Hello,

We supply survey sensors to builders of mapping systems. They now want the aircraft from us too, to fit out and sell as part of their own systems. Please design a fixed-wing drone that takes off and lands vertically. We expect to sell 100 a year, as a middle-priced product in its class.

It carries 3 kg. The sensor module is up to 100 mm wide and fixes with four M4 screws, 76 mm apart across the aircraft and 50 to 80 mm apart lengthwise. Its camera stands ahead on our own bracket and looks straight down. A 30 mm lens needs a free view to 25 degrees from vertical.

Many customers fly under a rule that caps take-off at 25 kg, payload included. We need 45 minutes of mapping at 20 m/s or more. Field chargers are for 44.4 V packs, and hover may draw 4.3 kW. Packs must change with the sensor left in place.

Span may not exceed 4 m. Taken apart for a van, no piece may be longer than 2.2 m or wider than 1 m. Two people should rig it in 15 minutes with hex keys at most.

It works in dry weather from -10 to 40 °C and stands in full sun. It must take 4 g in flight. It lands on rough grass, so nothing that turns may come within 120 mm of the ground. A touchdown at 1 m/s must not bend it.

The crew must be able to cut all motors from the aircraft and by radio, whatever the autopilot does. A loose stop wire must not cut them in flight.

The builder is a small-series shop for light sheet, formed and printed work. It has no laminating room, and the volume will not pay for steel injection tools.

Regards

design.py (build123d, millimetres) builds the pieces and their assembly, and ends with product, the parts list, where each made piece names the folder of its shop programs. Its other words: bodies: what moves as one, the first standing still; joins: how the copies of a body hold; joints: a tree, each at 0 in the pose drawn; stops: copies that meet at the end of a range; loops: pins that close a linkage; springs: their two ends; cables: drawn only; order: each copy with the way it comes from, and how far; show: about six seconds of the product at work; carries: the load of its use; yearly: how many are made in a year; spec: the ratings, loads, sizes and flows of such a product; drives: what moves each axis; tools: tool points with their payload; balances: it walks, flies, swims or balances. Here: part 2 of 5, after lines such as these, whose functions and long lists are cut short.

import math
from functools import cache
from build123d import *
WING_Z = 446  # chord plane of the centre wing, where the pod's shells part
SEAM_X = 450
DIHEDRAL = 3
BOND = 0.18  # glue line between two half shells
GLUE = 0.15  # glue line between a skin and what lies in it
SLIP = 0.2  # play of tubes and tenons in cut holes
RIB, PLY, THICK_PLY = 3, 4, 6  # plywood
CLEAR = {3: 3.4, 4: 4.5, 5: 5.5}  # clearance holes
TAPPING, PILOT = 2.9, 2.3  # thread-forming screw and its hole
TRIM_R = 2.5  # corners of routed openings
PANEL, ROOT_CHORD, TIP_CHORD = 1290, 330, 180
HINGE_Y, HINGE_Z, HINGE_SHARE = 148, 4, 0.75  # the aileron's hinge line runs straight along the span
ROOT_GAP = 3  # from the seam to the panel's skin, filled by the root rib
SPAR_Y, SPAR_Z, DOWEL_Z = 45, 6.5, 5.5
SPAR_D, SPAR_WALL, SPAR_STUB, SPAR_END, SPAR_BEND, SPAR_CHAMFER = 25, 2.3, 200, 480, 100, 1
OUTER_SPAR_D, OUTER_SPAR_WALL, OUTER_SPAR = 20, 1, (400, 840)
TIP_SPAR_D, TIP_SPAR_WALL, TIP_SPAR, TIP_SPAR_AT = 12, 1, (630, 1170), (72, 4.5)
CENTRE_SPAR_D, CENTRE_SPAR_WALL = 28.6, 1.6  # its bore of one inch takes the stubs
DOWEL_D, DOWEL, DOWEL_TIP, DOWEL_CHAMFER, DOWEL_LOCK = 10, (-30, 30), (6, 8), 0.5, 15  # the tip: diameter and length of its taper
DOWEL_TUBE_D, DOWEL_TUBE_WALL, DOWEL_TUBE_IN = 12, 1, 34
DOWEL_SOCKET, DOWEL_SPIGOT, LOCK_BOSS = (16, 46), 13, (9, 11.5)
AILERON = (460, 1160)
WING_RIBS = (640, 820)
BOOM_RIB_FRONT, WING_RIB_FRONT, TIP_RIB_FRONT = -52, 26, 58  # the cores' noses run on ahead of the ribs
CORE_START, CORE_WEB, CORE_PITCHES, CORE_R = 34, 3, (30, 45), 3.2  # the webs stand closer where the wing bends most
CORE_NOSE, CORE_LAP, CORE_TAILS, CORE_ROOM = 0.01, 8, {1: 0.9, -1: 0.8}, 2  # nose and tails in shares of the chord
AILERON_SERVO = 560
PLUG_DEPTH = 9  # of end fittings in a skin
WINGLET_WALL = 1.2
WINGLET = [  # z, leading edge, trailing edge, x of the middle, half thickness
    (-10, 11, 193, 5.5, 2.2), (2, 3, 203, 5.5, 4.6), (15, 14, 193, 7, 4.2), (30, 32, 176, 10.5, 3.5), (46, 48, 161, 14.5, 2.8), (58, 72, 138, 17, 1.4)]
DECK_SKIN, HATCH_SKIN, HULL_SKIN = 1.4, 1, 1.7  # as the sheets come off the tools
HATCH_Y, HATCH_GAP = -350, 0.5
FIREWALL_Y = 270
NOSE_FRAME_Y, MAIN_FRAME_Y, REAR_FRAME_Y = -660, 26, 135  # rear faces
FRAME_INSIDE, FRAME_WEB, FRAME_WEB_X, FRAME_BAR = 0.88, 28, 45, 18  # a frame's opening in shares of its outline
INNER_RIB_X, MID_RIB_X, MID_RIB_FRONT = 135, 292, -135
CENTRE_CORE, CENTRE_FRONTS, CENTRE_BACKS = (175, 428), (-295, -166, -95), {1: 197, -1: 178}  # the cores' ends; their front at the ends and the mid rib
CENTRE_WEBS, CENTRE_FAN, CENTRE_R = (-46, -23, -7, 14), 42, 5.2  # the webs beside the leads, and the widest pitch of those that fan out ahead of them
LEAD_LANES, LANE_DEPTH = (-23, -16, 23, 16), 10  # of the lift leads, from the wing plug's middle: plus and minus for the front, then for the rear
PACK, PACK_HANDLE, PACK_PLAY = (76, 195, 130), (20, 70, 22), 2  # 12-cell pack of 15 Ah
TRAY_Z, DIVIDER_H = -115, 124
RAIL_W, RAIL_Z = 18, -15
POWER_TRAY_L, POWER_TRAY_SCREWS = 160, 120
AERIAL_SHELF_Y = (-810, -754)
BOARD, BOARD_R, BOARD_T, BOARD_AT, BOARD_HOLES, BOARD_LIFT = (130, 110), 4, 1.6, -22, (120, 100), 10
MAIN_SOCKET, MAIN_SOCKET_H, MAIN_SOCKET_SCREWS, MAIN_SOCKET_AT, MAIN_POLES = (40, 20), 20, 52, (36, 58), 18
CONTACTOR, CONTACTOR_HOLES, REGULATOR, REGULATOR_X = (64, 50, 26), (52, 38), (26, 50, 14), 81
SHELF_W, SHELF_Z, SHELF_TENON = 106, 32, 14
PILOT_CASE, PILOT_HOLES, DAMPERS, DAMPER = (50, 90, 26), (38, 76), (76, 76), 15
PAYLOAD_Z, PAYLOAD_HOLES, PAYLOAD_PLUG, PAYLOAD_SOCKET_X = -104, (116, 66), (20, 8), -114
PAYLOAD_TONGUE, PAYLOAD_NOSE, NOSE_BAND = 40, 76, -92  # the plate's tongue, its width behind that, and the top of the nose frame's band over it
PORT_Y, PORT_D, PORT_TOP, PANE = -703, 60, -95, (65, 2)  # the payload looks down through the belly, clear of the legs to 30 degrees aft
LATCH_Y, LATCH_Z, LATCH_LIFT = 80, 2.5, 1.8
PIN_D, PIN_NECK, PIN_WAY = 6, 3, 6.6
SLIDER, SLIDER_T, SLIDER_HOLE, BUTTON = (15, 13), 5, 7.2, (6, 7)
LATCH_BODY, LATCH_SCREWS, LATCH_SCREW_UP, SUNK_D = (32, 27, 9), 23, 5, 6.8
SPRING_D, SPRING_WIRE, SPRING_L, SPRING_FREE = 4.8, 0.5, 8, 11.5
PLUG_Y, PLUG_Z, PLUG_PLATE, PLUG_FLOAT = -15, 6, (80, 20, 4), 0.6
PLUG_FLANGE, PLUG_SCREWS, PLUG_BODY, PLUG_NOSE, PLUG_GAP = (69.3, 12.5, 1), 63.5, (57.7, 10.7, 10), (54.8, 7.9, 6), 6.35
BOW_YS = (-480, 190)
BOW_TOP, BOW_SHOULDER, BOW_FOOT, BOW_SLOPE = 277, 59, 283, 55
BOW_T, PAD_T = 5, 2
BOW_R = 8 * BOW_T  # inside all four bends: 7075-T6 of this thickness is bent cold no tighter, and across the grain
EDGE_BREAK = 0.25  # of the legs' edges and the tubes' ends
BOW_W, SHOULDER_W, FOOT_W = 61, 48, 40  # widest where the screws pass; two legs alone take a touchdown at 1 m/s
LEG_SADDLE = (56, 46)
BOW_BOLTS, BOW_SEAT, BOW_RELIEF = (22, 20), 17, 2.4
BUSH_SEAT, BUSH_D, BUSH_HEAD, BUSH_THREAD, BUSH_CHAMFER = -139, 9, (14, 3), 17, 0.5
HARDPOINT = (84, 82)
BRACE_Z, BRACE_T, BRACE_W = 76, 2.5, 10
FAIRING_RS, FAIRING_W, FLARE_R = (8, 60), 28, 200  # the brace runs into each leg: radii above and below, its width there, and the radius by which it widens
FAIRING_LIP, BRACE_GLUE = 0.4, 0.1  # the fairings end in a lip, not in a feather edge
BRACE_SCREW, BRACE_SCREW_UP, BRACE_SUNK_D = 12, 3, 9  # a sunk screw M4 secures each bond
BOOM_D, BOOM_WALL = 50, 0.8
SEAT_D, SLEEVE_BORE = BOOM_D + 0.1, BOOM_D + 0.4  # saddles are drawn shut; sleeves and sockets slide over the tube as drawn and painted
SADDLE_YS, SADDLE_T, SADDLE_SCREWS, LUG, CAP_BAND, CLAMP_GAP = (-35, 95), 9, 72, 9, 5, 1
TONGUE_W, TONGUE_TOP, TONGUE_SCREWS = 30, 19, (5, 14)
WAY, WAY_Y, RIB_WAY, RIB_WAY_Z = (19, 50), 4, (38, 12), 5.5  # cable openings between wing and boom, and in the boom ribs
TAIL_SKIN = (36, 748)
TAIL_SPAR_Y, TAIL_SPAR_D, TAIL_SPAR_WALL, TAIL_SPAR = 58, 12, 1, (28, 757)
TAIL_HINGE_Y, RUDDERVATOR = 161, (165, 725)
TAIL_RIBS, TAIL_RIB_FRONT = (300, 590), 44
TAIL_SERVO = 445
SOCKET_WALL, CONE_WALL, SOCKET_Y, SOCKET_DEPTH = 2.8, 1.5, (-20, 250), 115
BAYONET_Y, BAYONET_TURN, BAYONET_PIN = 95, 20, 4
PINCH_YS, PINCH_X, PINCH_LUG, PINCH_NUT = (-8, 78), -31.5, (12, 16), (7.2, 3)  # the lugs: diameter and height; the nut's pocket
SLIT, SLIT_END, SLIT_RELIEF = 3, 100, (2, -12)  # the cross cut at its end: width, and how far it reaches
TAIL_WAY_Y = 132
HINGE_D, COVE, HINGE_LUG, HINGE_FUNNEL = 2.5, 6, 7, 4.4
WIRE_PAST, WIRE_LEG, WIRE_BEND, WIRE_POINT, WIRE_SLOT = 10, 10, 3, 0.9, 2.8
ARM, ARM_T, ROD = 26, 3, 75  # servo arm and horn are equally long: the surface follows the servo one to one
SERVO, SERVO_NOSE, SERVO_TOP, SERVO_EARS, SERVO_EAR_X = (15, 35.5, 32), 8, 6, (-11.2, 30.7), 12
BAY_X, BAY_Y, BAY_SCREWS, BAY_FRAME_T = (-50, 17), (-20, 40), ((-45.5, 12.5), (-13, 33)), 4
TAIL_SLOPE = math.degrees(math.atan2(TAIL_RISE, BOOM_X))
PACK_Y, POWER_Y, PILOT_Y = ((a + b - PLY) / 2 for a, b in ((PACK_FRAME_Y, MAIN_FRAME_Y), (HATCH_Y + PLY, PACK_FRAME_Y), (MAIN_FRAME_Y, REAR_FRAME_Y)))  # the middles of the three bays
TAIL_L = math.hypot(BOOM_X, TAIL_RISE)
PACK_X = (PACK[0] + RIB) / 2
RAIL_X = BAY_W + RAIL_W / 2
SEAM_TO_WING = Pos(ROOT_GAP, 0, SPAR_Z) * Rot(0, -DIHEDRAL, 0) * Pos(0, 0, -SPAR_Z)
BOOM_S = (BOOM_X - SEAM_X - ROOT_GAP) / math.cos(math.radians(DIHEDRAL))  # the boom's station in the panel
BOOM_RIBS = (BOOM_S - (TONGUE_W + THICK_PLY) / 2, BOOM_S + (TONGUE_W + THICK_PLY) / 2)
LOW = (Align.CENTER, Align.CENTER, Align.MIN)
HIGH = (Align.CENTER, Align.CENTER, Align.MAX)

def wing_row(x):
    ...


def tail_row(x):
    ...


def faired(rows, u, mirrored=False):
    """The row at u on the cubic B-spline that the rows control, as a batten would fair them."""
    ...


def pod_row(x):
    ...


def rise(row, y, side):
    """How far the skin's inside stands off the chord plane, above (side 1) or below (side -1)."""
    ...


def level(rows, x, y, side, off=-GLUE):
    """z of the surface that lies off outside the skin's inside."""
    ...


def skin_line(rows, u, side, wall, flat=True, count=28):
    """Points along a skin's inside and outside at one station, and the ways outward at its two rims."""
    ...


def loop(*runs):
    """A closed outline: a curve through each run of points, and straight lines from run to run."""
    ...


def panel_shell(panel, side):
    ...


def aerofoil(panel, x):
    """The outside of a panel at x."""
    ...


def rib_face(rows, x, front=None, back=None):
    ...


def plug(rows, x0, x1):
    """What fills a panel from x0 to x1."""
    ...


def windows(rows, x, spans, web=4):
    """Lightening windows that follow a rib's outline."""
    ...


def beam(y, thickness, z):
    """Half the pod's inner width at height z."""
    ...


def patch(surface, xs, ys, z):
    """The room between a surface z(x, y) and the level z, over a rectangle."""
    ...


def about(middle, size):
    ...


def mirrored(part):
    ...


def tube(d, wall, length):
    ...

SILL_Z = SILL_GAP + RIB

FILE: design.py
def make_dowel_socket():
    """Takes the wing's dowel and the end of the dowel tube; its boss guides the lock screw. z points inboard from the seam, y up."""
    bore, r = DOWEL_D / 2 + 0.2, DOWEL_SOCKET[0] / 2
    with BuildPart() as socket:
        with BuildSketch(Plane.XZ):
            Polygon((0, 0), (DOWEL_SPIGOT / 2, 0), (DOWEL_SPIGOT / 2, THICK_PLY), (r, THICK_PLY), (r, DOWEL_SOCKET[1]), (0, DOWEL_SOCKET[1]), align=None)
        revolve(axis=Axis.Z)
        with Locations(Location((0, 0, DOWEL_LOCK), (90, 0, 0))):
            Cylinder(LOCK_BOSS[0] / 2, LOCK_BOSS[1], align=LOW)
            Cylinder(CLEAR[4] / 2 + 0.25, LOCK_BOSS[1], align=LOW, mode=Mode.SUBTRACT)
        Cylinder(bore, DOWEL_SOCKET[1], align=LOW, mode=Mode.SUBTRACT)
        Cone(bore + 0.4, bore, 0.8, align=LOW, mode=Mode.SUBTRACT)
        with Locations((0, 0, DOWEL_TUBE_IN - 0.5)):
            Cylinder((DOWEL_TUBE_D + SLIP) / 2, DOWEL_SOCKET[1], align=LOW, mode=Mode.SUBTRACT)
    return socket.part


def make_connector_plate():
    """Glued to seam rib and root rib; socket and plug are screwed to it from the open joint, and come out that way."""
    with BuildPart() as plate:
        with BuildSketch():
            RectangleRounded(*PLUG_PLATE[:2], 4)
            add(d_shape(PLUG_BODY, PLUG_FLOAT), mode=Mode.SUBTRACT)
            with GridLocations(PLUG_SCREWS, 0, 2, 1):
                Circle(1.5, mode=Mode.SUBTRACT)
        extrude(amount=PLUG_PLATE[2])
    return plate.part


def make_battery_tray():
    with BuildPart() as tray:
        with BuildSketch():
            RectangleRounded(2 * PACK_X + PACK[0], PACK[1] + PACK_PLAY, 3)
            with GridLocations(0, 62, 1, 3):
                RectangleRounded(80, 48, 12, mode=Mode.SUBTRACT)
        extrude(amount=RIB)
    return tray.part


def make_pack_divider():
    """Stands on the tray from frame to frame, and keeps the two packs apart."""
    with BuildPart() as divider:
        with BuildSketch() as outline:
            Rectangle(PACK[1] + PACK_PLAY, DIVIDER_H, align=(Align.CENTER, Align.MIN))
            fillet(outline.vertices().group_by(Axis.Y)[-1], 12)
            with Locations((0, DIVIDER_H / 2)), GridLocations(62, 0, 3, 1):
                RectangleRounded(50, DIVIDER_H - 24, 12, mode=Mode.SUBTRACT)
        extrude(amount=RIB / 2, both=True)
    return divider.part


def make_pack_rail():
    """Runs through three frames: it stops the packs sideways and carries the power tray. Its origin lies under that tray's middle."""
    with BuildPart() as rail:
        with BuildSketch():
            with Locations((0, HATCH_Y - POWER_Y)):
                Rectangle(RAIL_W, MAIN_FRAME_Y - HATCH_Y, align=(Align.CENTER, Align.MIN))
            with GridLocations(0, POWER_TRAY_SCREWS, 1, 2):
                Circle(PILOT / 2, mode=Mode.SUBTRACT)
        extrude(amount=THICK_PLY / 2, both=True)
    return rail.part


def make_power_tray():
    """Board, main sockets and contactor are wired on it on the bench; it drops in under the top hatch."""
    with BuildPart() as tray:
        with BuildSketch():
            RectangleRounded(2 * RAIL_X + RAIL_W, POWER_TRAY_L, 8)
            with GridLocations(2 * RAIL_X, POWER_TRAY_SCREWS, 2, 2):
                Circle(CLEAR[3] / 2, mode=Mode.SUBTRACT)
            with GridLocations(*CONTACTOR_HOLES, 2, 2):
                Circle(CLEAR[3] / 2, mode=Mode.SUBTRACT)
            with Locations((0, BOARD_AT)):
                with GridLocations(*BOARD_HOLES, 2, 2):
                    Circle(CLEAR[3] / 2, mode=Mode.SUBTRACT)
                with Locations((0, -30)):
                    RectangleRounded(104, 40, 6, mode=Mode.SUBTRACT)  # the leads to the board's underside
                with Locations((0, 18)), GridLocations(102, 0, 2, 1):
                    RectangleRounded(26, 44, 6, mode=Mode.SUBTRACT)
            with Locations([(s * MAIN_SOCKET_AT[0], MAIN_SOCKET_AT[1]) for s in (-1, 1)]):
                Rectangle(MAIN_SOCKET[0] + 0.4, MAIN_SOCKET[1] + 0.4, mode=Mode.SUBTRACT)
                with GridLocations(MAIN_SOCKET_SCREWS, 0, 2, 1):
                    Circle(CLEAR[3] / 2, mode=Mode.SUBTRACT)
        extrude(amount=RIB)
    return tray.part


def make_avionics_shelf():
    length = REAR_FRAME_Y - PLY - MAIN_FRAME_Y
    with BuildPart() as shelf:
        with BuildSketch():
            Rectangle(SHELF_W, length)
            with GridLocations(2 * FRAME_WEB_X, 0, 2, 1):
                Rectangle(SHELF_TENON, length + 2 * PLY)
            RectangleRounded(54, 80, 12, mode=Mode.SUBTRACT)
            with GridLocations(*DAMPERS, 2, 2):
                Circle(CLEAR[4] / 2, mode=Mode.SUBTRACT)
        extrude(amount=RIB)
    return shelf.part


def link_plate(holes, width, thickness):
    """A round-ended strip with a hole for M3 in each end."""
    with BuildPart() as plate:
        with BuildSketch():
            SlotCenterToCenter(holes, width)
            with GridLocations(holes, 0, 2, 1):
                Circle(CLEAR[3] / 2, mode=Mode.SUBTRACT)
        extrude(amount=thickness)
    return plate.part


def make_autopilot_tray():
    with BuildPart() as tray:
        with BuildSketch():
            RectangleRounded(DAMPERS[0] + 16, DAMPERS[1] + 20, 8)
            with GridLocations(*DAMPERS, 2, 2):
                Circle(CLEAR[4] / 2, mode=Mode.SUBTRACT)
            with GridLocations(*PILOT_HOLES, 2, 2):
                Circle(CLEAR[3] / 2, mode=Mode.SUBTRACT)
            SlotOverall(56, 26, rotation=90, mode=Mode.SUBTRACT)
        extrude(amount=RIB)
    return tray.part


def make_aerial_shelf():
    """Under the sill in the nose, where the compass is far from the power leads."""
    right = [(round(beam(y, 0, -SILL_Z - RIB)) - 2, y) for y in AERIAL_SHELF_Y]
    with BuildPart() as shelf:
        with BuildSketch():
            Polygon(*right, *((-x, y) for x, y in right[::-1]), align=None)
            with Locations((0, sum(AERIAL_SHELF_Y) / 2)), GridLocations(84, 0, 2, 1):
                Circle(13, mode=Mode.SUBTRACT)
        extrude(amount=RIB)
    return shelf.part


def make_payload_plate():
    """The payload, up to 104 wide, is screwed to it on the bench, with its camera on a bracket ahead of the tongue; the plate's own screws stand clear beside it."""
    front, half, rear = NOSE_FRAME_Y - BOW_YS[0], PAYLOAD_HOLES[0] / 2 + 8, HARDPOINT[1] / 2 - 1
    right = [(half, rear), (half, -rear - 4), (PAYLOAD_NOSE / 2, front + 1)]
    with BuildPart() as plate:
        with BuildSketch() as outline:
            Polygon(*((-x, y) for x, y in right), *right[::-1], align=None)
            fillet(outline.vertices(), 8)
            with Locations((0, front)):
                RectangleRounded(PAYLOAD_TONGUE, 2 * PLY + 2, 2)
            with GridLocations(*PAYLOAD_HOLES, 2, 2):
                Circle(CLEAR[4] / 2, mode=Mode.SUBTRACT)
            with Locations((0, -25)), GridLocations(76, 66, 2, 2):
                SlotOverall(26, CLEAR[4], rotation=90, mode=Mode.SUBTRACT)  # for the payload's screws
            with Locations((0, front + 26)), GridLocations(56, 0, 2, 1):
                SlotOverall(26, CLEAR[4], rotation=90, mode=Mode.SUBTRACT)  # for the camera's bracket
            with Locations((0, -110)):
                SlotOverall(84, 40, rotation=90, mode=Mode.SUBTRACT)
            with Locations((0, -14)):
                SlotOverall(80, 48, rotation=90, mode=Mode.SUBTRACT)
        extrude(amount=PLY)
    return plate.part


def make_window_frame():
    """Glued into the belly round the port; the pane lies in its rebate."""
    with BuildPart() as frame:
        add(patch(lambda x, y: level(pod_row, x, PORT_Y + y, -1), about(0, PANE[0] + 12), about(0, PANE[0] + 12), PORT_TOP))
        with Locations((0, 0, PORT_TOP)):
            Cylinder(PANE[0] / 2 + 3, 70, mode=Mode.INTERSECT)
            Cylinder(PORT_D / 2, 70, mode=Mode.SUBTRACT)
            Cylinder(PANE[0] / 2 + 0.5, 2 * PANE[1], mode=Mode.SUBTRACT)
    return frame.part


PACK_PADS = [(MAIN_SOCKET_AT[0] + s * MAIN_POLES / 2, -42) for s in (-1, 1)]  # on the right half of the board, plus first
LIFT_SOCKETS, CRUISE_SOCKET = [(56, y) for y in (-23, 5)], (0, 46)
LIFT_PLUG, LIFT_POLES, CRUISE_PLUG, CRUISE_POLES = (16, 8), 7.2, (21, 10), 10.9  # XT60 and XT90
LIFT_PADS = [(x, y + s * LIFT_POLES / 2) for x, y in LIFT_SOCKETS for s in (-1, 1)]
CRUISE_PADS = [(CRUISE_SOCKET[0] + s * CRUISE_POLES / 2, CRUISE_SOCKET[1]) for s in (-1, 1)]
SIGNAL_PADS, STANDBY_PADS = {"autopilot": (-24, 47), "servos": (28, 47), "payload": (-42, 47)}, {"autopilot": (-15.2, 24), "servos": (26, 24)}
RETURN_PAD = (36, 26)  # for the contactor's own minus lead
WIRE_HOLE = 4.5


def make_distribution_board():
    with BuildPart() as board:
        with BuildSketch():
            RectangleRounded(*BOARD, BOARD_R)
            with GridLocations(*BOARD_HOLES, 2, 2):
                Circle(1.6, mode=Mode.SUBTRACT)
            with Locations([(side * x, y) for x, y in PACK_PADS + LIFT_PADS for side in (-1, 1)] + CRUISE_PADS):
                Circle(WIRE_HOLE / 2, mode=Mode.SUBTRACT)
        extrude(amount=BOARD_T)
    return board.part


# ---------------------------------------------------------------- legs

def strip(corners, radius, thickness):
    """The side view of a bent strip whose middle runs through the corners; radius is the inner one."""
    with BuildLine() as middle:
        FilletPolyline(*corners, radius=radius + thickness / 2)
    edges = middle.wire().order_edges()
    beside = lambda e, t, s: e.position_at(t) + e.tangent_at(t).cross(Vector(0, 0, s * thickness / 2))
    along = lambda e, s: Edge.make_line(beside(e, 0, s), beside(e, 1, s)) if e.geom_type == GeomType.LINE else Edge.make_three_point_arc(*(beside(e, t, s) for t in (0, 0.5, 1)))
    ends = [Edge.make_line(beside(e, t, 1), beside(e, t, -1)) for e, t in ((edges[0], 0), (edges[-1], 1))]
    return Face(Wire([*(along(e, s) for e in edges for s in (1, -1)), *ends]))


LEG_WAY = Vector(math.cos(math.radians(BOW_SLOPE)), 0, -math.sin(math.radians(BOW_SLOPE)))
LEG_L = (BOW_TOP - BOW_T - PAD_T) / -LEG_WAY.Z
ON_LEG = Plane((BOW_SHOULDER, 0, BOW_TOP - BOW_T / 2), LEG_WAY, (-LEG_WAY.Z, 0, LEG_WAY.X))  # the right leg's middle; x runs down it
BOW_TANGENT = (BOW_R + BOW_T / 2) * math.tan(math.radians(BOW_SLOPE / 2))
down_leg = lambda z, off: (ON_LEG.from_local_coords((0, 0, -BOW_T / 2 - off)).Z - z) / -LEG_WAY.Z  # to where a line so far off its inner face has the height z
BRACE_HOLE, EYE_HOLE = down_leg(BRACE_Z + BRACE_SCREW_UP, 0), LEG_L - 28
BRACE_SCREWS = [Rot(0, 0, turn) * ON_LEG.location * Pos(BRACE_HOLE, 0, BOW_T / 2) for turn in (180, 0)]  # on the legs' outer faces
BRACE_THREAD, BRACE_DRILLED = BRACE_SCREW - BOW_T + 1.2, BRACE_SCREW - BOW_T + 2.3


def bow_section(place, width):
    """Across the strip, which runs along the place's x."""
    with BuildSketch(place * Plane.YZ.location) as section:
        Rectangle(width, BOW_T)
        chamfer(section.vertices(), EDGE_BREAK)
    return section.sketch.face()


def make_bow():
    """A leaf spring from foot to foot, braced low down. The top narrows from the screws to the shoulders, and the legs taper toward the feet.
    Set down at 0.5 m/s with its feet sliding, it bears 170 MPa at the brace's screw; it yields at 1.4 m/s on four legs and at 1 m/s on two."""
    top, knee, bend = BOW_TOP - BOW_T / 2, ON_LEG.from_local_coords((LEG_L, 0, 0)), BOW_R + BOW_T / 2
    on_top = [bow_section(Pos(x, 0, top), width) for x, width in ((0, BOW_W), (BOW_SEAT, BOW_W), (BOW_SHOULDER - BOW_TANGENT, SHOULDER_W))]
    on_leg = [bow_section(ON_LEG.location * Pos(s, 0, 0), width) for s, width in ((BOW_TANGENT, SHOULDER_W), (LEG_L - BOW_TANGENT, FOOT_W))]
    with BuildPart() as bow:
        for stretch in (on_top, on_leg):
            ConvexPolyhedron([Vector(corner) for section in stretch for corner in section.vertices()])
        revolve(on_top[-1], Axis((BOW_SHOULDER - BOW_TANGENT, 0, top - bend), (0, 1, 0)), BOW_SLOPE)
        revolve(on_leg[-1], Axis((knee.X + BOW_TANGENT, 0, knee.Z + bend), (0, -1, 0)), BOW_SLOPE)
        extrude(bow_section(Pos(BOW_FOOT, 0, knee.Z), FOOT_W), amount=knee.X + BOW_TANGENT - BOW_FOOT)
        chamfer(bow.faces().sort_by(Axis.X)[-1].edges(), EDGE_BREAK)
        with Locations(ON_LEG.location * Pos(EYE_HOLE, 0, BOW_T / 2)):
            Hole(CLEAR[4] / 2, 2 * BOW_T)
        with Locations(BRACE_SCREWS[1]):
            CounterSinkHole(CLEAR[4] / 2, BRACE_SUNK_D / 2, 2 * BOW_T, 90)
        mirror(about=Plane.YZ)
        with Locations((0, 0, BOW_TOP)), GridLocations(*BOW_BOLTS, 2, 2):
            Hole(CLEAR[5] / 2, BOW_T)
    return bow.part


def brace_face():
    """The brace from the front: its upper and its lower face each curve round until they run along the leg."""
    inward = Vector(-ON_LEG.z_dir.X, -ON_LEG.z_dir.Z) * FAIRING_LIP
    with BuildSketch() as side:
        with BuildLine():
            arcs = []
            for sense, radius, turn in zip((1, -1), FAIRING_RS, (180 - BOW_SLOPE, BOW_SLOPE)):
                corner = ON_LEG.from_local_coords((down_leg(BRACE_Z + sense * BRACE_T / 2, BRACE_GLUE + FAIRING_LIP), 0, -BOW_T / 2 - BRACE_GLUE - FAIRING_LIP))
                arcs.append(JernArc((corner.X - radius * math.tan(math.radians(turn / 2)), corner.Z), (1, 0), radius, sense * turn))
            upper, lower = arcs
            Polyline(upper @ 0, (0, (upper @ 0).Y), (0, (lower @ 0).Y), lower @ 0)
            Polyline(upper @ 1, upper @ 1 - inward, lower @ 1 - inward, lower @ 1)
        make_face()
        mirror(about=Plane.YZ)
    return side.face()


FLARE_DEPTH = (FAIRING_W - BRACE_W) / 2
FLARE_L = math.sqrt(FLARE_DEPTH * (2 * FLARE_R - FLARE_DEPTH))
FLARE_X = round(ON_LEG.from_local_coords((BRACE_HOLE, 0, -BOW_T / 2)).X - FAIRING_RS[0] - FLARE_L)  # where the brace begins to widen
IN_BRACE = [Plane.XZ.location.inverse() * place * Pos(0, 0, -BOW_T - BRACE_GLUE) for place in BRACE_SCREWS]


def make_brace():
    """Bonded between the legs, and filled and painted with them."""
    with BuildPart() as brace:
        extrude(brace_face(), amount=FAIRING_W / 2, both=True)
        with BuildSketch(Plane.XZ):
            with GridLocations(0, BRACE_W + 2 * FLARE_R, 1, 2):
                SlotCenterToCenter(2 * FLARE_X, 2 * FLARE_R)
        extrude(amount=-BOW_TOP, mode=Mode.SUBTRACT)
        with Locations(IN_BRACE):
            Hole(2, BRACE_THREAD)
            Hole(1.65, BRACE_DRILLED)
    return brace.part


PAD_L = 12  # it lies wholly on the foot's flat


def make_foot_pad():
    with BuildPart() as pad:
        with BuildSketch():
            RectangleRounded(PAD_L, FOOT_W - 2, 4)
        extrude(amount=PAD_T)
    return pad.part


def leg_saddle(y0):
    """Between the belly and the bow's flat top; its ends stand clear, so that the bow can flex."""
    floor = BOW_TOP - WING_Z
    with BuildPart() as saddle:
        with BuildSketch(Plane.XY.offset(floor)):
            RectangleRounded(*LEG_SADDLE, 12)
            with GridLocations(*BOW_BOLTS, 2, 2):
                Circle((BUSH_D + SLIP) / 2, mode=Mode.SUBTRACT)
        extrude(amount=40)
        with BuildSketch(Plane.XZ):
            Polygon((BOW_SEAT, floor), (BOW_SEAT + 12, floor), (BOW_SEAT + 12, floor + BOW_RELIEF), align=None)
            mirror(about=Plane.YZ)
        extrude(amount=BOW_W, both=True, mode=Mode.SUBTRACT)
        add(patch(lambda x, y: level(pod_row, x, y0 + y, -1, HULL_SKIN + 0.1), about(0, 70), about(0, 60), 0), mode=Mode.SUBTRACT)
    return saddle.part


def make_front_leg_saddle():
    return leg_saddle(BOW_YS[0])


def make_rear_leg_saddle():
    return leg_saddle(BOW_YS[1])


def hardpoint(y0, ys, width, top, posts=None):
    """Glued into the belly."""
    belly = lambda off: lambda x, y: level(pod_row, x, y0 + y, -1, off)
    boss = [size + BUSH_HEAD[0] + 10 for size in BOW_BOLTS]
    with BuildPart() as block:
        add(patch(belly(-GLUE), about(0, width), ys, posts or top))
        with BuildPart(mode=Mode.SUBTRACT):
            add(patch(belly(-2.2), about(0, width + 8), (ys[0] - 4, ys[1] + 4), 0))
            with BuildSketch(Plane.XY.offset(BUSH_SEAT + BUSH_HEAD[1])):
                RectangleRounded(*boss, 7)
            extrude(amount=-40, mode=Mode.SUBTRACT)
            with Locations((0, 0, top + (0 if posts else 1))), GridLocations(boss[0] - 2, 0, 2, 1):
                Box(3, 2 * HARDPOINT[1], 80, align=HIGH, mode=Mode.SUBTRACT)
            if posts:
                with Locations((0, 0, posts + 1)), GridLocations(*PAYLOAD_HOLES, 2, 2):
                    Cylinder(5.5, 60, align=HIGH, mode=Mode.SUBTRACT)
                with BuildSketch(Plane.XY.offset(posts - 1)):
                    Rectangle(*(size + RIB for size in PAYLOAD_HOLES))
                    Rectangle(*(size - RIB for size in PAYLOAD_HOLES), mode=Mode.SUBTRACT)  # a wall from post to post
                extrude(amount=-60, mode=Mode.SUBTRACT)
        with BuildSketch(Plane.XY.offset(BUSH_SEAT)):
            with GridLocations(*BOW_BOLTS, 2, 2):
                RegularPolygon(BUSH_HEAD[0] / 2 + 0.15, 6, major_radius=False)
        extrude(amount=10, mode=Mode.SUBTRACT)
        with Locations((0, 0, BUSH_SEAT)), GridLocations(*BOW_BOLTS, 2, 2):
            Hole((BUSH_D + SLIP) / 2, 30)
        if posts:
            with Locations((0, 0, posts)), GridLocations(*PAYLOAD_HOLES, 2, 2):
                Hole(2.5, 8)
    return block.part


def make_front_hardpoint():
    return hardpoint(BOW_YS[0], about(0, HARDPOINT[1]), PAYLOAD_HOLES[0] + 14, TRAY_Z - PLY, PAYLOAD_Z)


def make_rear_hardpoint():
    return hardpoint(BOW_YS[1], (REAR_FRAME_Y - BOW_YS[1], FIREWALL_Y - THICK_PLY - BOW_YS[1]), HARDPOINT[0], TRAY_Z - PLY)


BUSH_L = BUSH_SEAT + WING_Z - BOW_TOP


def make_bow_bush():
    """Glued through hardpoint, hull and saddle. The bow is screwed against its end, so no plastic bears the preload."""
    with BuildPart() as bush:
        Cylinder(BUSH_D / 2, BUSH_L, align=HIGH)
        chamfer(bush.edges().group_by(Axis.Z)[0], BUSH_CHAMFER)
        with BuildSketch():
            RegularPolygon(BUSH_HEAD[0] / 2, 6, major_radius=False)
        extrude(amount=BUSH_HEAD[1])
        with Locations((0, 0, -BUSH_L)):
            Cylinder(2.5, BUSH_THREAD, align=LOW, mode=Mode.SUBTRACT)
            Cylinder(2.1, BUSH_THREAD + 5, align=LOW, mode=Mode.SUBTRACT)
    return bush.part


# ---------------------------------------------------------------- wing latch
# Seen from the seam: x runs aft, y up and z inboard; the origin lies on the pin's axis.

SLIDER_FOOT = -LATCH_LIFT - 5.5  # at rest the top edge of the slider's hole lies 1.2 deep in the pin's groove; lifted, the hole is 0.6 clear all round
CHANNEL = SLIDER_T + 0.2


def latch_channel():
    """Room for the slider, its button and its spring."""
    with BuildSketch() as channel:
        with Locations((0, SLIDER_FOOT)):
            RectangleRounded(SLIDER[0] + SLIP, SLIDER[1] + LATCH_LIFT, 1.6, align=(Align.CENTER, Align.MIN))
            RectangleRounded(BUTTON[0] + 1, 10, 1.6)
            RectangleRounded(CHANNEL, SLIDER[1] + SPRING_L, 1.6, align=(Align.CENTER, Align.MIN))
    return channel.sketch


def make_latch_housing():
    with BuildPart() as housing:
        with BuildSketch():
            with Locations((0, SLIDER_FOOT - 2.5)):
                RectangleRounded(*LATCH_BODY[:2], 4, align=(Align.CENTER, Align.MIN))
        extrude(amount=LATCH_BODY[2])
        extrude(latch_channel(), amount=CHANNEL, mode=Mode.SUBTRACT)
        Hole(PIN_WAY / 2, LATCH_BODY[2] + 1)
        with Locations((0, LATCH_SCREW_UP)), GridLocations(LATCH_SCREWS, 0, 2, 1):
            Hole(1.5, LATCH_BODY[2] + 1)
    return housing.part


def make_latch_slider():
    with BuildPart() as slider:
        with BuildSketch():
            with Locations((0, SLIDER_FOOT)):
                RectangleRounded(*SLIDER, 1.8, align=(Align.CENTER, Align.MIN))
            with Locations((0, SLIDER_FOOT - BUTTON[1])):
                RectangleRounded(BUTTON[0], BUTTON[1] + 3, 2, align=(Align.CENTER, Align.MIN))
            with Locations((0, -LATCH_LIFT)):
                Circle(SLIDER_HOLE / 2, mode=Mode.SUBTRACT)
        extrude(amount=SLIDER_T)
    return slider.part


def make_latch_spring():
    return tube(SPRING_D, SPRING_WIRE, SPRING_L)


PIN_COLLAR, PIN_THREAD, PIN_TIP = (10, 2), 18, 7
PIN_GROOVE = (THICK_PLY + GLUE - 0.6, THICK_PLY + GLUE + CHANNEL + 0.5)  # wider than the slider by what the plywood strays

def make_latch_pin():
    """z points inboard from the root rib's face."""
    r, neck, (g0, g1), collar = PIN_D / 2, PIN_NECK / 2, PIN_GROOVE, PIN_COLLAR[1]
    with BuildPart() as pin:
        with BuildSketch(Plane.XZ):
            Polygon((0, -collar - PIN_THREAD), (2, -collar - PIN_THREAD), (2.5, 0.5 - collar - PIN_THREAD), (2.5, -collar), (PIN_COLLAR[0] / 2, -collar), (PIN_COLLAR[0] / 2, 0),
                    (r, 0), (r, g0), (neck, g0), (neck, g1), (r, g1), (r, g1 + 1.5), (1, g1 + PIN_TIP), (0, g1 + PIN_TIP), align=None)
        revolve(axis=Axis.Z)
    return pin.part


# ---------------------------------------------------------------- wing and tail panels
# Both are built alike: x along the panel, y aft, z up from the chord plane.

WING = dict(rows=wing_row, ends=(0, PANEL), surface=AILERON, hinge=(HINGE_Y, HINGE_Z), lugs=WING_RIBS[1:], servo=AILERON_SERVO, wire_end=PANEL + 4,
            spar=(SPAR_Y, SPAR_D), core=(CORE_START, PANEL - PLUG_DEPTH - 1))
TAIL = dict(rows=tail_row, ends=TAIL_SKIN, surface=RUDDERVATOR, hinge=(TAIL_HINGE_Y, 0), lugs=TAIL_RIBS, servo=TAIL_SERVO, wire_end=round(TAIL_L - 1.6, 1),
            spar=(TAIL_SPAR_Y, TAIL_SPAR_D), core=(TAIL_SKIN[0] + PLUG_DEPTH + 1, RUDDERVATOR[1] - 1))
REAR_SPAR = COVE + 5  # from the hinge line to the rear spar's back


def servo_at(panel):
    """The middle of the servo's arm, on its axis."""
    return Vector(panel["servo"], panel["hinge"][0] - ROD, panel["hinge"][1])


def skin_openings(panel, side):
    """(middle, size, corner radius) of what is routed out of a skin."""
    (x0, x1), servo = panel["surface"], servo_at(panel)
    openings = [(((x0 + x1) / 2, panel["hinge"][0] - COVE + 60), (x1 - x0, 120), TRIM_R)]
    if side < 0:
        openings.append(((servo.X + sum(BAY_X) / 2, servo.Y + sum(BAY_Y) / 2), (BAY_X[1] - BAY_X[0] + 0.6, BAY_Y[1] - BAY_Y[0] + 0.6), 5.3))
    if side < 0 and panel is WING:
        openings += [((BOOM_S, y), (TONGUE_W + 3, SADDLE_T + 3), TRIM_R) for y in SADDLE_YS] + [((BOOM_S, WAY_Y), WAY, 6)]
    return openings


def panel_skin(panel, side):
    with BuildPart() as skin:
        add(panel_shell(panel, side))
        with BuildSketch():
            for middle, size, radius in skin_openings(panel, side):
                with Locations(middle):
                    RectangleRounded(*size, radius)
        extrude(amount=40, both=True, mode=Mode.SUBTRACT)
    return skin.part


def make_right_upper_skin():
    return panel_skin(WING, 1)


def make_right_lower_skin():
    return panel_skin(WING, -1)


def make_left_upper_skin():
    return mirrored(make_right_upper_skin())


def make_left_lower_skin():
    return mirrored(make_right_lower_skin())


def make_left_tail_upper_skin():
    return panel_skin(TAIL, 1)


def make_left_tail_lower_skin():
    return panel_skin(TAIL, -1)


def make_right_tail_upper_skin():
    return mirrored(make_left_tail_upper_skin())


def make_right_tail_lower_skin():
    return mirrored(make_left_tail_lower_skin())


def hinge_ribs(panel):
    return panel["surface"][0] - RIB / 2, panel["surface"][1] + RIB / 2


def hinge_funnels(panel):
    """The mouths of a rib's hole for the hinge wire, on both faces: it serves left and right."""
    return [Pos(*panel["hinge"]) * Rot(turn, 0, 0) * Pos(0, 0, RIB / 2) for turn in (0, 180)]


def panel_rib(panel, x, front, holes, spans, thickness=RIB):
    """holes: (y, z, diameter). Ahead of a control surface it ends in the rear spar, or goes on through it as a hinge lug."""
    rows, (x0, x1), (hinge_y, hinge_z) = panel["rows"], panel["surface"], panel["hinge"]
    back = hinge_y - REAR_SPAR - RIB if x0 < x < x1 else None
    with BuildPart() as rib:
        with BuildSketch():
            add(rib_face(rows, x + thickness / 2, front, back))
            if back:
                with Locations((back, hinge_z)):
                    Rectangle(2 * RIB, HINGE_LUG)
            if x in panel["lugs"]:
                with Locations(((back + hinge_y) / 2, hinge_z)):
                    SlotCenterToCenter(hinge_y - back, HINGE_LUG)
            for y, z, d in holes:
                with Locations((y, z)):
                    Circle(d / 2, mode=Mode.SUBTRACT)
            add(windows(rows, x, spans), mode=Mode.SUBTRACT)
        extrude(amount=thickness / 2, both=True)
        if x in (*hinge_ribs(panel), *panel["lugs"]):
            with Locations(hinge_funnels(panel)):
                CounterSinkHole((HINGE_D + SLIP) / 2, HINGE_FUNNEL / 2, RIB, 90)
    return rib.part


ON_SPAR, ON_OUTER_SPAR = (SPAR_Y, SPAR_Z, SPAR_D + SLIP), (SPAR_Y, SPAR_Z, OUTER_SPAR_D + SLIP)
ON_TIP_SPAR, ON_TAIL_SPAR = (*TIP_SPAR_AT, TIP_SPAR_D + SLIP), (TAIL_SPAR_Y, 0, TAIL_SPAR_D + SLIP)
ON_SADDLES = [(y, z, CLEAR[4]) for y in SADDLE_YS for z in TONGUE_SCREWS]


def boom_rib(x):
    with BuildPart() as rib:
        add(panel_rib(WING, x, BOOM_RIB_FRONT, [ON_SPAR, *ON_SADDLES], ((112, 160),), THICK_PLY))
        with BuildSketch():
            with Locations((WAY_Y, RIB_WAY_Z)):
                RectangleRounded(*RIB_WAY, 5)
        extrude(amount=THICK_PLY, both=True, mode=Mode.SUBTRACT)
    return rib.part


def make_inner_boom_rib():
    return boom_rib(BOOM_RIBS[0])


def make_outer_boom_rib():
    return boom_rib(BOOM_RIBS[1])


def make_inner_hinge_rib():
    return panel_rib(WING, hinge_ribs(WING)[0], WING_RIB_FRONT, [ON_SPAR], ((66, 128),))


def make_second_wing_rib():
    return panel_rib(WING, WING_RIBS[0], WING_RIB_FRONT, [ON_OUTER_SPAR, ON_TIP_SPAR], ((84, 122),))


def make_third_wing_rib():
    return panel_rib(WING, WING_RIBS[1], WING_RIB_FRONT, [ON_OUTER_SPAR, ON_TIP_SPAR], ((84, 122),))


def make_outer_hinge_rib():
    return panel_rib(WING, hinge_ribs(WING)[1], TIP_RIB_FRONT, [ON_TIP_SPAR], ((84, 122),))


def make_tail_hinge_rib():
    return panel_rib(TAIL, hinge_ribs(TAIL)[0], TAIL_RIB_FRONT, [ON_TAIL_SPAR], ((72, 140),))


def make_tail_rib():
    return panel_rib(TAIL, TAIL_RIBS[0], TAIL_RIB_FRONT, [ON_TAIL_SPAR], ((72, 140),))


# The cores
# Two lattices of rigid foam, glued to the skins and to each other in the chord plane, tie the upper skin to the lower one, and their solid
# noses back the leading edge's seam. Between webs 30 apart a skin buckles at 3.7 (0.8 / 27)^2 = 0.32 % of strain, and later for its camber;
# the wing strains it by 0.06 % for each g at the root and by 0.05 % past the end of the main spar.

def rounded(*corners, radius=CORE_R):
    face = Face(Wire.make_polygon(corners))
    return face.fillet_2d(radius, face.vertices())


def field(xs, ys, radius=CORE_R):
    return rounded((xs[0], ys[0]), (xs[1], ys[0]), (xs[1], ys[1]), (xs[0], ys[1]), radius=radius)


def lanes(xs, webs, pitch, radius=CORE_R):
    """The windows of one bay between the given webs, each by its y at the bay's two ends, and between as many more as the pitch asks for."""
    def beside(fore, aft, share, s):
        ys = [a + (b - a) * share for a, b in zip(fore, aft)]
        return [(x, y + s * CORE_WEB / 2 * math.hypot(1, (ys[1] - ys[0]) / (xs[1] - xs[0]))) for x, y in zip(xs, ys)]

    faces = []
    for fore, aft in zip(webs, webs[1:]):
        count = math.ceil((aft[0] - fore[0]) / pitch)
        faces += [rounded(*beside(fore, aft, k / count, 1), *beside(fore, aft, (k + 1) / count, -1)[::-1], radius=radius) for k in range(count)]
    return faces


def chord_share(panel, x, share):
    row = panel["rows"](x)
    return row[1] + share * (row[2] - row[1])


def core_notches(panel):
    """The ends in x, and the front, of the room for each rib; one notch takes the two boom ribs and their screws."""
    if panel is TAIL:
        return [(about(x, RIB + 2 * CORE_ROOM), TAIL_RIB_FRONT - 2 * CORE_ROOM) for x in (hinge_ribs(TAIL)[0], *TAIL_RIBS)]
    ribs = [*((x, WING_RIB_FRONT) for x in (hinge_ribs(WING)[0], *WING_RIBS)), (hinge_ribs(WING)[1], TIP_RIB_FRONT)]
    return [(about(BOOM_S, TONGUE_W + 2 * THICK_PLY + 4 * CORE_ROOM), BOOM_RIB_FRONT - CORE_ROOM), *((about(x, RIB + 2 * CORE_ROOM), front - 2 * CORE_ROOM) for x, front in ribs)]


def core_back(panel):
    return panel["hinge"][0] - REAR_SPAR - RIB - 0.5


def core_outline(panel, side):
    """Inboard of the aileron, the wing's core reaches on toward the trailing edge."""
    (x0, x1), step, back = panel["core"], hinge_ribs(panel)[0], core_back(panel)
    tail = [(step, back), *((x, chord_share(panel, x, CORE_TAILS[side])) for x in (step, x0))] if panel is WING else [(x0, back)]
    with BuildSketch() as outline:
        Polygon(*((x, chord_share(panel, x, CORE_NOSE)) for x in (x0, x1)), (x1, back), *tail, align=None)
        for xs, front in core_notches(panel):
            add(field(xs, (front, ROOT_CHORD)), mode=Mode.SUBTRACT)
    return outline.face()


def core_windows(panel, side):
    """The lanes between the webs, bay by bay; the spar has one to itself."""
    edges = [panel["core"][0], *(x for xs, _ in core_notches(panel) for x in xs), panel["core"][1]]
    spar, back, faces = about(panel["spar"][0], panel["spar"][1] + 2 * SLIP + CORE_WEB), core_back(panel) - CORE_WEB / 2, []
    for start, end in zip(edges[::2], edges[1::2]):
        xs, pitch = (start + CORE_WEB, end - CORE_WEB), CORE_PITCHES[panel is TAIL or start > WING_RIBS[-1]]
        webs = [[chord_share(panel, x, CORE_NOSE) + CORE_LAP for x in xs], *([y, y] for y in (*spar * (start < panel["surface"][1]), back))]
        if panel is WING and end < AILERON[0]:
            webs.append([chord_share(panel, x, CORE_TAILS[side]) - CORE_WEB for x in xs])
        faces += lanes(xs, webs, pitch)
    if panel is TAIL or side < 0:
        servo = servo_at(panel)
        faces.append(field(*(about(middle + sum(ends) / 2, ends[1] - ends[0] + 10) for middle, ends in ((servo.X, BAY_X), (servo.Y, BAY_Y)))))
    return faces


AILERON_LEAD, LEAD_DEPTH = (18, 486), 9.5  # where the aileron's lead runs along the span, and where it crosses over the spar


def core_channels(panel, side):
    """(outline, depth) of what is sunk into the flat side for tubes, leads, servo and hinge wire."""
    def for_tube(xs, y, z, d):
        return field((max(xs[0], panel["core"][0]) - 4, min(xs[1], panel["core"][1]) + 4), about(y, d + 2 * SLIP)), side * z + d / 2 + SLIP

    if panel is TAIL:
        return [for_tube(TAIL_SPAR, TAIL_SPAR_Y, 0, TAIL_SPAR_D), for_tube((0, TAIL_RIBS[0] + 20), TAIL_WAY_Y, 0, 7),
                (field((TAIL_RIBS[0] + 10, TAIL_SERVO + BAY_X[0]), (TAIL_HINGE_Y - ROD, TAIL_WAY_Y + 4)), 3)]
    tubes = [for_tube((0, SPAR_END), SPAR_Y, SPAR_Z, SPAR_D), for_tube((SPAR_END - 4, OUTER_SPAR[1]), SPAR_Y, SPAR_Z, OUTER_SPAR_D), for_tube(TIP_SPAR, *TIP_SPAR_AT, TIP_SPAR_D)]
    if side < 0:
        return tubes
    (lane, crossing), servo = AILERON_LEAD, servo_at(WING)
    return [*tubes, (field((CORE_START - 4, BOOM_S + 60), (PLUG_Y - 29, lane + 7)), LEAD_DEPTH), (field((AILERON[0] - 20, crossing), about(lane, 10)), LEAD_DEPTH),
            (field((crossing - 18, crossing + 8), (lane - 5, servo.Y - 3)), SPAR_Z + OUTER_SPAR_D / 2 + 3.5),
            (field((crossing - 6, servo.X + 14), (servo.Y - 18, servo.Y + BAY_Y[1])), HINGE_Z + SERVO[0] / 2 + 1),
            for_tube((AILERON[0] - WIRE_PAST, AILERON[0]), HINGE_Y, HINGE_Z, 7)]


def core_top(rows, x, side, count=28):
    """Points across a core's curved side, from the nose aft."""
    return skin_line(rows, x, side, -GLUE, count=count)[1][:round(0.9 * count) + 1]


def lattice(rows, stations, side, outline, openings, channels):
    tops = [core_top(rows, x, side) for x in stations]
    with BuildPart() as half:
        add(Solid.make_loft([loop(top, [(top[-1].X, top[-1].Y, side * BOND / 2)]) for top in tops]))
        extrude(outline, amount=60, dir=(0, 0, side), mode=Mode.INTERSECT)
        with BuildSketch(Plane.XY.offset(-side)):
            add(openings)
        extrude(amount=60, dir=(0, 0, side), mode=Mode.SUBTRACT)
        for face, depth in channels:
            extrude(face, amount=depth, dir=(0, 0, side), mode=Mode.SUBTRACT)
    return half.part


def core(panel, side):
    x0, x1 = panel["core"][0] - 5, panel["core"][1] + 5
    return lattice(panel["rows"], [x0 + (x1 - x0) * k / 4 for k in range(5)], side, core_outline(panel, side), core_windows(panel, side), core_channels(panel, side))


def make_right_upper_core():
    return core(WING, 1)


def make_right_lower_core():
    return core(WING, -1)


def make_left_upper_core():
    return mirrored(make_right_upper_core())


def make_left_lower_core():
    return mirrored(make_right_lower_core())


def make_left_tail_core():
    """The upper half in the left panel and, turned over, the lower half in the right one."""
    return core(TAIL, 1)


def make_right_tail_core():
    return mirrored(make_left_tail_core())



MID_NOTCH, DOWEL_LANE = about(MID_RIB_X, RIB + 4 * CORE_ROOM), DOWEL_SOCKET[0] + 2 * SLIP


def centre_front(x):
    """The cores' front edge, just behind the nose strip."""
    end, y = (CENTRE_CORE[0], CENTRE_FRONTS[0]) if x < MID_RIB_X else (CENTRE_CORE[1], CENTRE_FRONTS[2])
    return y + (CENTRE_FRONTS[1] - y) * (x - end) / (MID_RIB_X - end)


def centre_core_outline(side):
    (x0, x1), back = CENTRE_CORE, CENTRE_BACKS[side]
    with BuildSketch() as outline:
        Polygon(*((x, centre_front(x)) for x in (x0, MID_RIB_X, x1)), (x1, back), (x0, back), align=None)
        add(field(MID_NOTCH, (MID_RIB_FRONT - 2 * CORE_ROOM, ROOT_CHORD), CENTRE_R), mode=Mode.SUBTRACT)
        add(field((SEAM_X - DOWEL_SOCKET[1] - CENTRE_R, SEAM_X), about(HINGE_Y, DOWEL_LANE), CENTRE_R), mode=Mode.SUBTRACT)  # room for the dowel socket
    return outline.face()


def centre_core_windows(side):
    """Spar, dowel tube and each pair of leads have a lane to themselves."""
    straight = [*CENTRE_WEBS, *about(SPAR_Y, CENTRE_SPAR_D + 2 * SLIP + CORE_WEB), *about(HINGE_Y, DOWEL_LANE + CORE_WEB), CENTRE_BACKS[side] - CORE_WEB / 2]
    faces = []
    for start, end in ((CENTRE_CORE[0], MID_NOTCH[0]), (MID_NOTCH[1], CENTRE_CORE[1])):
        xs = start + CORE_WEB, end - CORE_WEB
        faces += lanes(xs, [[centre_front(x) + CORE_WEB for x in xs], [straight[0]] * 2], CENTRE_FAN, CENTRE_R)
        faces += lanes(xs, [[y, y] for y in straight], CENTRE_SPAR_D + 2 * CORE_WEB, CENTRE_R)
    return faces


def centre_core_channels(side):
    across = lambda y, width: field((CENTRE_CORE[0] - 2 * CENTRE_R, CENTRE_CORE[1] + 2 * CENTRE_R), about(y, width), CENTRE_R)
    tubes = [(across(y, d + 2 * SLIP), side * z + d / 2 + SLIP) for y, z, d in ((SPAR_Y, SPAR_Z, CENTRE_SPAR_D), (HINGE_Y, DOWEL_Z, DOWEL_TUBE_D))]
    leads = [(across(PLUG_Y + lane, 13), LANE_DEPTH) for lane in (sum(LEAD_LANES[:2]) / 2, 0, sum(LEAD_LANES[2:]) / 2)]
    return tubes + leads * (side > 0)


def centre_core(side):
    x0, x1 = CENTRE_CORE[0] - 10, CENTRE_CORE[1] + 10
    return lattice(pod_row, [x0 + (x1 - x0) * (k / 20) ** 1.4 for k in range(21)], side, centre_core_outline(side), centre_core_windows(side), centre_core_channels(side))


def make_right_centre_upper_core():
    return centre_core(1)


def make_right_centre_lower_core():
    return centre_core(-1)


def make_left_centre_upper_core():
    return mirrored(make_right_centre_upper_core())


def make_left_centre_lower_core():
    return mirrored(make_right_centre_lower_core())


def rear_spar(panel, ribs):
    """Closes the panel ahead of its control surface"""
    (x0, x1), y = panel["surface"], panel["hinge"][0] - REAR_SPAR
    xs = [x0 + (x1 - x0) * k / 4 for k in range(5)]
    with BuildPart() as spar:
        with BuildSketch():
            add(Face(loop(*([(x, level(panel["rows"], x, y, side)) for x in xs[::side]] for side in (1, -1)))))
            with Locations([(x, panel["hinge"][1]) for x in ribs]):
                Rectangle(RIB + SLIP, HINGE_LUG + SLIP, mode=Mode.SUBTRACT)
        extrude(amount=RIB / 2, both=True)
    return spar.part


def make_wing_rear_spar():
    return rear_spar(WING, WING_RIBS)


def make_tail_rear_spar():
    return rear_spar(TAIL, TAIL_RIBS)


def make_wing_spar():
    """One tube: its stub is the joiner in the centre spar, and the bend at its origin gives the dihedral."""
    stub = Vector(-math.cos(math.radians(DIHEDRAL)), 0, math.sin(math.radians(DIHEDRAL)))
    with BuildPart() as spar:
        with BuildLine() as path:
            FilletPolyline((SPAR_END, 0, 0), (0, 0, 0), stub * SPAR_STUB, radius=SPAR_BEND)
        with BuildSketch(Plane.YZ.offset(SPAR_END)):
            Circle(SPAR_D / 2)
            Circle(SPAR_D / 2 - SPAR_WALL, mode=Mode.SUBTRACT)
        sweep(path=path.wire())
        chamfer([end.outer_wire().edge() for end in spar.faces().filter_by(GeomType.PLANE)], SPAR_CHAMFER)
    return spar.part


def make_outer_spar():
    return tube(OUTER_SPAR_D, OUTER_SPAR_WALL, OUTER_SPAR[1] - OUTER_SPAR[0])


def make_tip_spar():
    return tube(TIP_SPAR_D, TIP_SPAR_WALL, TIP_SPAR[1] - TIP_SPAR[0])


def make_wing_dowel():
    """Short and tapered, so that it finds its socket after the spar has entered; the lock screw goes into its cross thread. z points outboard from the seam."""
    r, (tip, end) = DOWEL_D / 2, DOWEL
    with BuildPart() as dowel:
        with BuildSketch(Plane.XZ):
            Polygon((0, tip), (DOWEL_TIP[0] / 2, tip), (r, tip + DOWEL_TIP[1]), (r, end - DOWEL_CHAMFER), (r - DOWEL_CHAMFER, end), (0, end), align=None)
        revolve(axis=Axis.Z)
        with Locations(Location((0, 0, -DOWEL_LOCK), (90, 0, 0))):
            Cylinder(2, 2 * DOWEL_D, mode=Mode.SUBTRACT)
    return dowel.part


def make_tail_spar():
    return tube(TAIL_SPAR_D, TAIL_SPAR_WALL, TAIL_SPAR[1] - TAIL_SPAR[0])


def hinge_wire(panel):
    """Pointed, to find the funnels of ribs and lugs, and bent at the outer end, by which it is pulled out again."""
    end = panel["wire_end"]
    with BuildPart() as wire:
        with BuildLine() as path:
            FilletPolyline((panel["surface"][0] - WIRE_PAST, 0, 0), (end, 0, 0), (end, -WIRE_LEG, 0), radius=WIRE_BEND)
        with BuildSketch(Plane.YZ.offset(panel["surface"][0] - WIRE_PAST)):
            Circle(HINGE_D / 2)
        sweep(path=path.wire())
        chamfer([face.edge() for face in wire.faces().filter_by(GeomType.PLANE)], WIRE_POINT)
    return wire.part


def wire_seat(panel):
    """The way of the hinge wire through an end fitting, and the slot for its leg."""
    r = WIRE_SLOT / 2
    with BuildPart() as seat:
        with BuildSketch(Plane((panel["wire_end"], *panel["hinge"]))):
            Polygon((-2 * r, r), (-2 * r, -r), (-r, -2 * r), (-r, -WIRE_LEG - r), (20, -WIRE_LEG - r), (20, r), align=None)
        extrude(amount=r, both=True)
        with Locations((panel["wire_end"], *panel["hinge"])):
            Cylinder(r - 0.02, PANEL, rotation=(0, 90, 0), align=HIGH)
    return seat.part


def make_aileron_wire():
    return hinge_wire(WING)


def make_ruddervator_wire():
    return hinge_wire(TAIL)


ROOT_BACK, ROOT_WEB, ROOT_COLLAR = 12, 3, 27  # the root rib's flat back, the floor of its pockets and the end of its collar on the spar
PLUG_SEAT = 2 * PLUG_FLANGE[2] + PLUG_GAP - THICK_PLY  # from the seam to the back of the plug's flange


def make_right_root_rib():
    """A wedge that closes the panel; it carries spar, dowel, latch pin and plug. Its origin lies in the seam."""
    with BuildPart() as rib:
        add(Solid.extrude(Face(aerofoil(WING, 0)), (-2 * ROOT_GAP, 0, 0)).moved(SEAM_TO_WING * Pos(-GLUE, 0, 0)))
        add(plug(wing_row, -1, 2 * ROOT_BACK).moved(SEAM_TO_WING))
        split(bisect_by=Plane.YZ.offset(GLUE))
        split(bisect_by=Plane.YZ.offset(ROOT_BACK), keep=Keep.BOTTOM)
        with BuildSketch(Plane.YZ.offset(ROOT_BACK)):
            with Locations((HINGE_Y, DOWEL_Z)):
                Circle(DOWEL_D / 2 + 2)
        extrude(amount=DOWEL[1] - ROOT_BACK + 2)
        with BuildSketch(Plane.YZ):
            with Locations((HINGE_Y, DOWEL_Z)):
                Circle((DOWEL_D + SLIP) / 2)
        extrude(amount=DOWEL[1], mode=Mode.SUBTRACT)
        with Locations(SEAM_TO_WING * Location((ROOT_WEB, SPAR_Y, SPAR_Z), (0, 90, 0))):
            Cylinder(SPAR_D / 2 + 3, ROOT_COLLAR - ROOT_WEB, align=LOW)
        with BuildSketch(Plane.YZ.offset(ROOT_WEB)):
            add(windows(wing_row, 0, ((94, 134), (162, 185), (-86, -62)), 3.5))
        extrude(amount=ROOT_BACK, mode=Mode.SUBTRACT)
        with BuildSketch(Plane.YZ):
            with Locations((PLUG_Y, PLUG_Z)):
                RectangleRounded(PLUG_FLANGE[0], PLUG_FLANGE[1] + 1, 2)
            with Locations((LATCH_Y, LATCH_Z)):
                Circle(2.6)
        extrude(amount=ROOT_BACK, mode=Mode.SUBTRACT)
        with BuildSketch(Plane.YZ):
            with Locations((PLUG_Y, PLUG_Z)):
                RectangleRounded(PLUG_PLATE[0] + 2 * SLIP, PLUG_PLATE[1] + 2 * SLIP, 4)
        extrude(amount=PLUG_SEAT + PLUG_PLATE[2], mode=Mode.SUBTRACT)
        with Locations(Location((GLUE, LATCH_Y, LATCH_Z), (0, 90, 0))):
            Cylinder(PIN_COLLAR[0] / 2 + 0.15, 2 * PIN_COLLAR[1], mode=Mode.SUBTRACT)
        with Locations(SEAM_TO_WING * Location((0, SPAR_Y, SPAR_Z), (0, 90, 0))):
            Cylinder((SPAR_D + SLIP) / 2, 3 * ROOT_COLLAR, mode=Mode.SUBTRACT)
            Cone(SPAR_D / 2 + 1.2, SPAR_D / 2, 6, align=HIGH, mode=Mode.SUBTRACT)  # lead-in, which also clears the spar's bend
    return rib.part


def make_left_root_rib():
    return mirrored(make_right_root_rib())


def blade_section(row, crest=0.33, camber=0.0, edge=0.6):
    """(chordwise, across) points round a thin section: row is leading edge, trailing edge and half thickness."""
    y0, y1, half = row
    shape = (0, y0, y1, 1, y0 + crest * (y1 - y0), 1, y0 + crest * (y1 - y0))
    ys = [y0 + (y1 - y0) * (k / 10) ** 2 for k in range(11)]
    bulge = lambda y, side: (rise(shape, y, 1) - BOND / 2) * half * (side + camber) + side * edge / 2 * (y - y0) / (y1 - y0)
    return [(y, bulge(y, 1)) for y in ys[:0:-1]] + [(y, bulge(y, -1)) for y in ys]


WIRE_SCREW = Location((WING["wire_end"] - PANEL + WIRE_SLOT / 2, HINGE_Y - WIRE_LEG + 3, HINGE_Z + 3), (0, 90, 0))  # its head keeps the hinge wire in


def make_right_winglet():
    """Its origin lies in the tip of the panel. It is hollow, and open to the panel; a tube leads the hinge wire on to the outer hinge rib."""
    rows = [faired(WINGLET, k / 2) for k in range(2 * len(WINGLET) - 1)]
    hollow = [loop([(x + across, y, z) for y, across in blade_section((y0 + 8, y0 + 0.68 * (y1 - y0), half - WINGLET_WALL), crest=0.42, edge=1)]) for z, y0, y1, x, half in rows[1:-2]]
    with BuildPart() as winglet:
        add(Solid.make_loft([loop([(x + across, y, z) for y, across in blade_section((y0, y1, half), edge=1)]) for z, y0, y1, x, half in rows]))
        add(Solid.extrude(Face(aerofoil(WING, PANEL)), (WINGLET[2][3] - GLUE, 0, 0)).moved(Pos(GLUE - PANEL, 0, 0)))
        extrude(Plane.YZ.offset(1) * rib_face(wing_row, PANEL), amount=PLUG_DEPTH + 1, dir=(-1, 0, 0))
        add(Solid.make_loft(hollow), mode=Mode.SUBTRACT)
        with BuildSketch(Plane.YZ.offset(WINGLET[0][3])):
            add(windows(wing_row, PANEL, ((26, 80), (83, 128)), WINGLET_WALL))
        extrude(amount=-2 * PLUG_DEPTH, mode=Mode.SUBTRACT)
        with BuildSketch(Plane.YZ):
            with Locations(WING["hinge"]):
                Circle(WIRE_SLOT / 2 + 1.4)
        extrude(amount=AILERON[1] + RIB + 2 - PANEL)
        add(wire_seat(WING).moved(Pos(-PANEL, 0, 0)), mode=Mode.SUBTRACT)
        with Locations(WIRE_SCREW):
            Cylinder(PILOT / 2, 2 * 11, mode=Mode.SUBTRACT)
            Cylinder(3.1, 10, align=LOW, mode=Mode.SUBTRACT)
    return winglet.part


def make_left_winglet():
    return mirrored(make_right_winglet())


SOCKET_POCKETS, APEX_POCKETS, POCKET_WALL = ((5, 49), (67, 123), (141, 205)), ((5, 49), (67, 146), (166, 205)), 1.2
BAYONET_AT = Pos(0, BAYONET_Y, 0) * Rot(0, TAIL_SLOPE + BAYONET_TURN / 2, 0)  # z points out along the locked pin


def make_left_tail_socket():
    """Slides over the boom's end, locks by its pin, and carries the panel. Two screws across its slit pinch it on the boom, and leave no play."""
    bore, r, (front, back) = SLEEVE_BORE / 2, SLEEVE_BORE / 2 + SOCKET_WALL, SOCKET_Y
    with BuildPart() as socket:
        add(Solid.extrude(Face(aerofoil(TAIL, 1)), (TAIL_SKIN[0] - GLUE - 1, 0, 0)))
        add(plug(tail_row, TAIL_SKIN[0] - 1, TAIL_SKIN[0] + PLUG_DEPTH))
        with BuildSketch(Plane.YZ.offset(r + 1)):
            add(windows(tail_row, 0, SOCKET_POCKETS, POCKET_WALL))
        extrude(amount=30, mode=Mode.SUBTRACT)
        with BuildSketch():
            with BuildLine():
                Polyline((0, back), (0, front), (r - 1.2, front), (r, front + 8), (r, SOCKET_DEPTH + 10))
                TangentArc((r, SOCKET_DEPTH + 10), (2.5, back), tangent=(0, 1))
                Line((2.5, back), (0, back))
            make_face()
        revolve(axis=Axis.Y)
        with Locations(BAYONET_AT * Pos(0, 0, bore)):
            Cone(8, 5, 7.5, align=LOW)
        with BuildSketch():
            with Locations([(PINCH_X, y) for y in PINCH_YS]):
                Circle(PINCH_LUG[0] / 2)
                Rectangle(PINCH_LUG[0], PINCH_LUG[0], align=(Align.MIN, Align.CENTER))
        extrude(amount=PINCH_LUG[1] / 2, both=True)
        with BuildSketch():
            with BuildLine():
                Polyline((0, back - 5), (0, front), (bore + 0.5, front), (bore, front + 1.5), (bore, SOCKET_DEPTH), (bore - 2, SOCKET_DEPTH), (bore - 2, SOCKET_DEPTH + 3), (r - CONE_WALL, SOCKET_DEPTH + 10))
                TangentArc((r - CONE_WALL, SOCKET_DEPTH + 10), (2.9, back - 5), tangent=(0, 1))
                Line((2.9, back - 5), (0, back - 5))
            make_face()
        revolve(axis=Axis.Y, mode=Mode.SUBTRACT)
        with Locations(BAYONET_AT):
            Cylinder((BAYONET_PIN + SLIP) / 2, 2 * r, align=LOW, mode=Mode.SUBTRACT)
        with Locations(Location((TAIL_SPAR[0], TAIL_SPAR_Y, 0), (0, 90, 0))):
            Cylinder((TAIL_SPAR_D + SLIP) / 2, 30, align=LOW, mode=Mode.SUBTRACT)
        with Locations(Location((0, TAIL_WAY_Y, 0), (0, 90, 0))):
            Cylinder(5, 60, align=LOW, mode=Mode.SUBTRACT)
        with Locations((SLIT_RELIEF[1], SLIT_END)):
            Box(BOOM_D, SLIT_END - front, SLIT, align=(Align.MAX, Align.MAX, Align.CENTER), mode=Mode.SUBTRACT)
            Box(BOOM_D, SLIT_RELIEF[0], 2 * BOOM_D, align=(Align.MAX, Align.CENTER, Align.CENTER), mode=Mode.SUBTRACT)
        with Locations([(PINCH_X, y) for y in PINCH_YS]):
            Cylinder(CLEAR[4] / 2, 2 * PINCH_LUG[1], mode=Mode.SUBTRACT)
        with BuildSketch(Plane.XY.offset(PINCH_NUT[1] - PINCH_LUG[1] / 2)):
            with Locations([(PINCH_X, y) for y in PINCH_YS]):
                RegularPolygon(PINCH_NUT[0] / 2, 6, major_radius=False, rotation=90)
        extrude(amount=-PINCH_NUT[1], mode=Mode.SUBTRACT)
    return socket.part


def make_right_tail_socket():
    return mirrored(make_left_tail_socket())
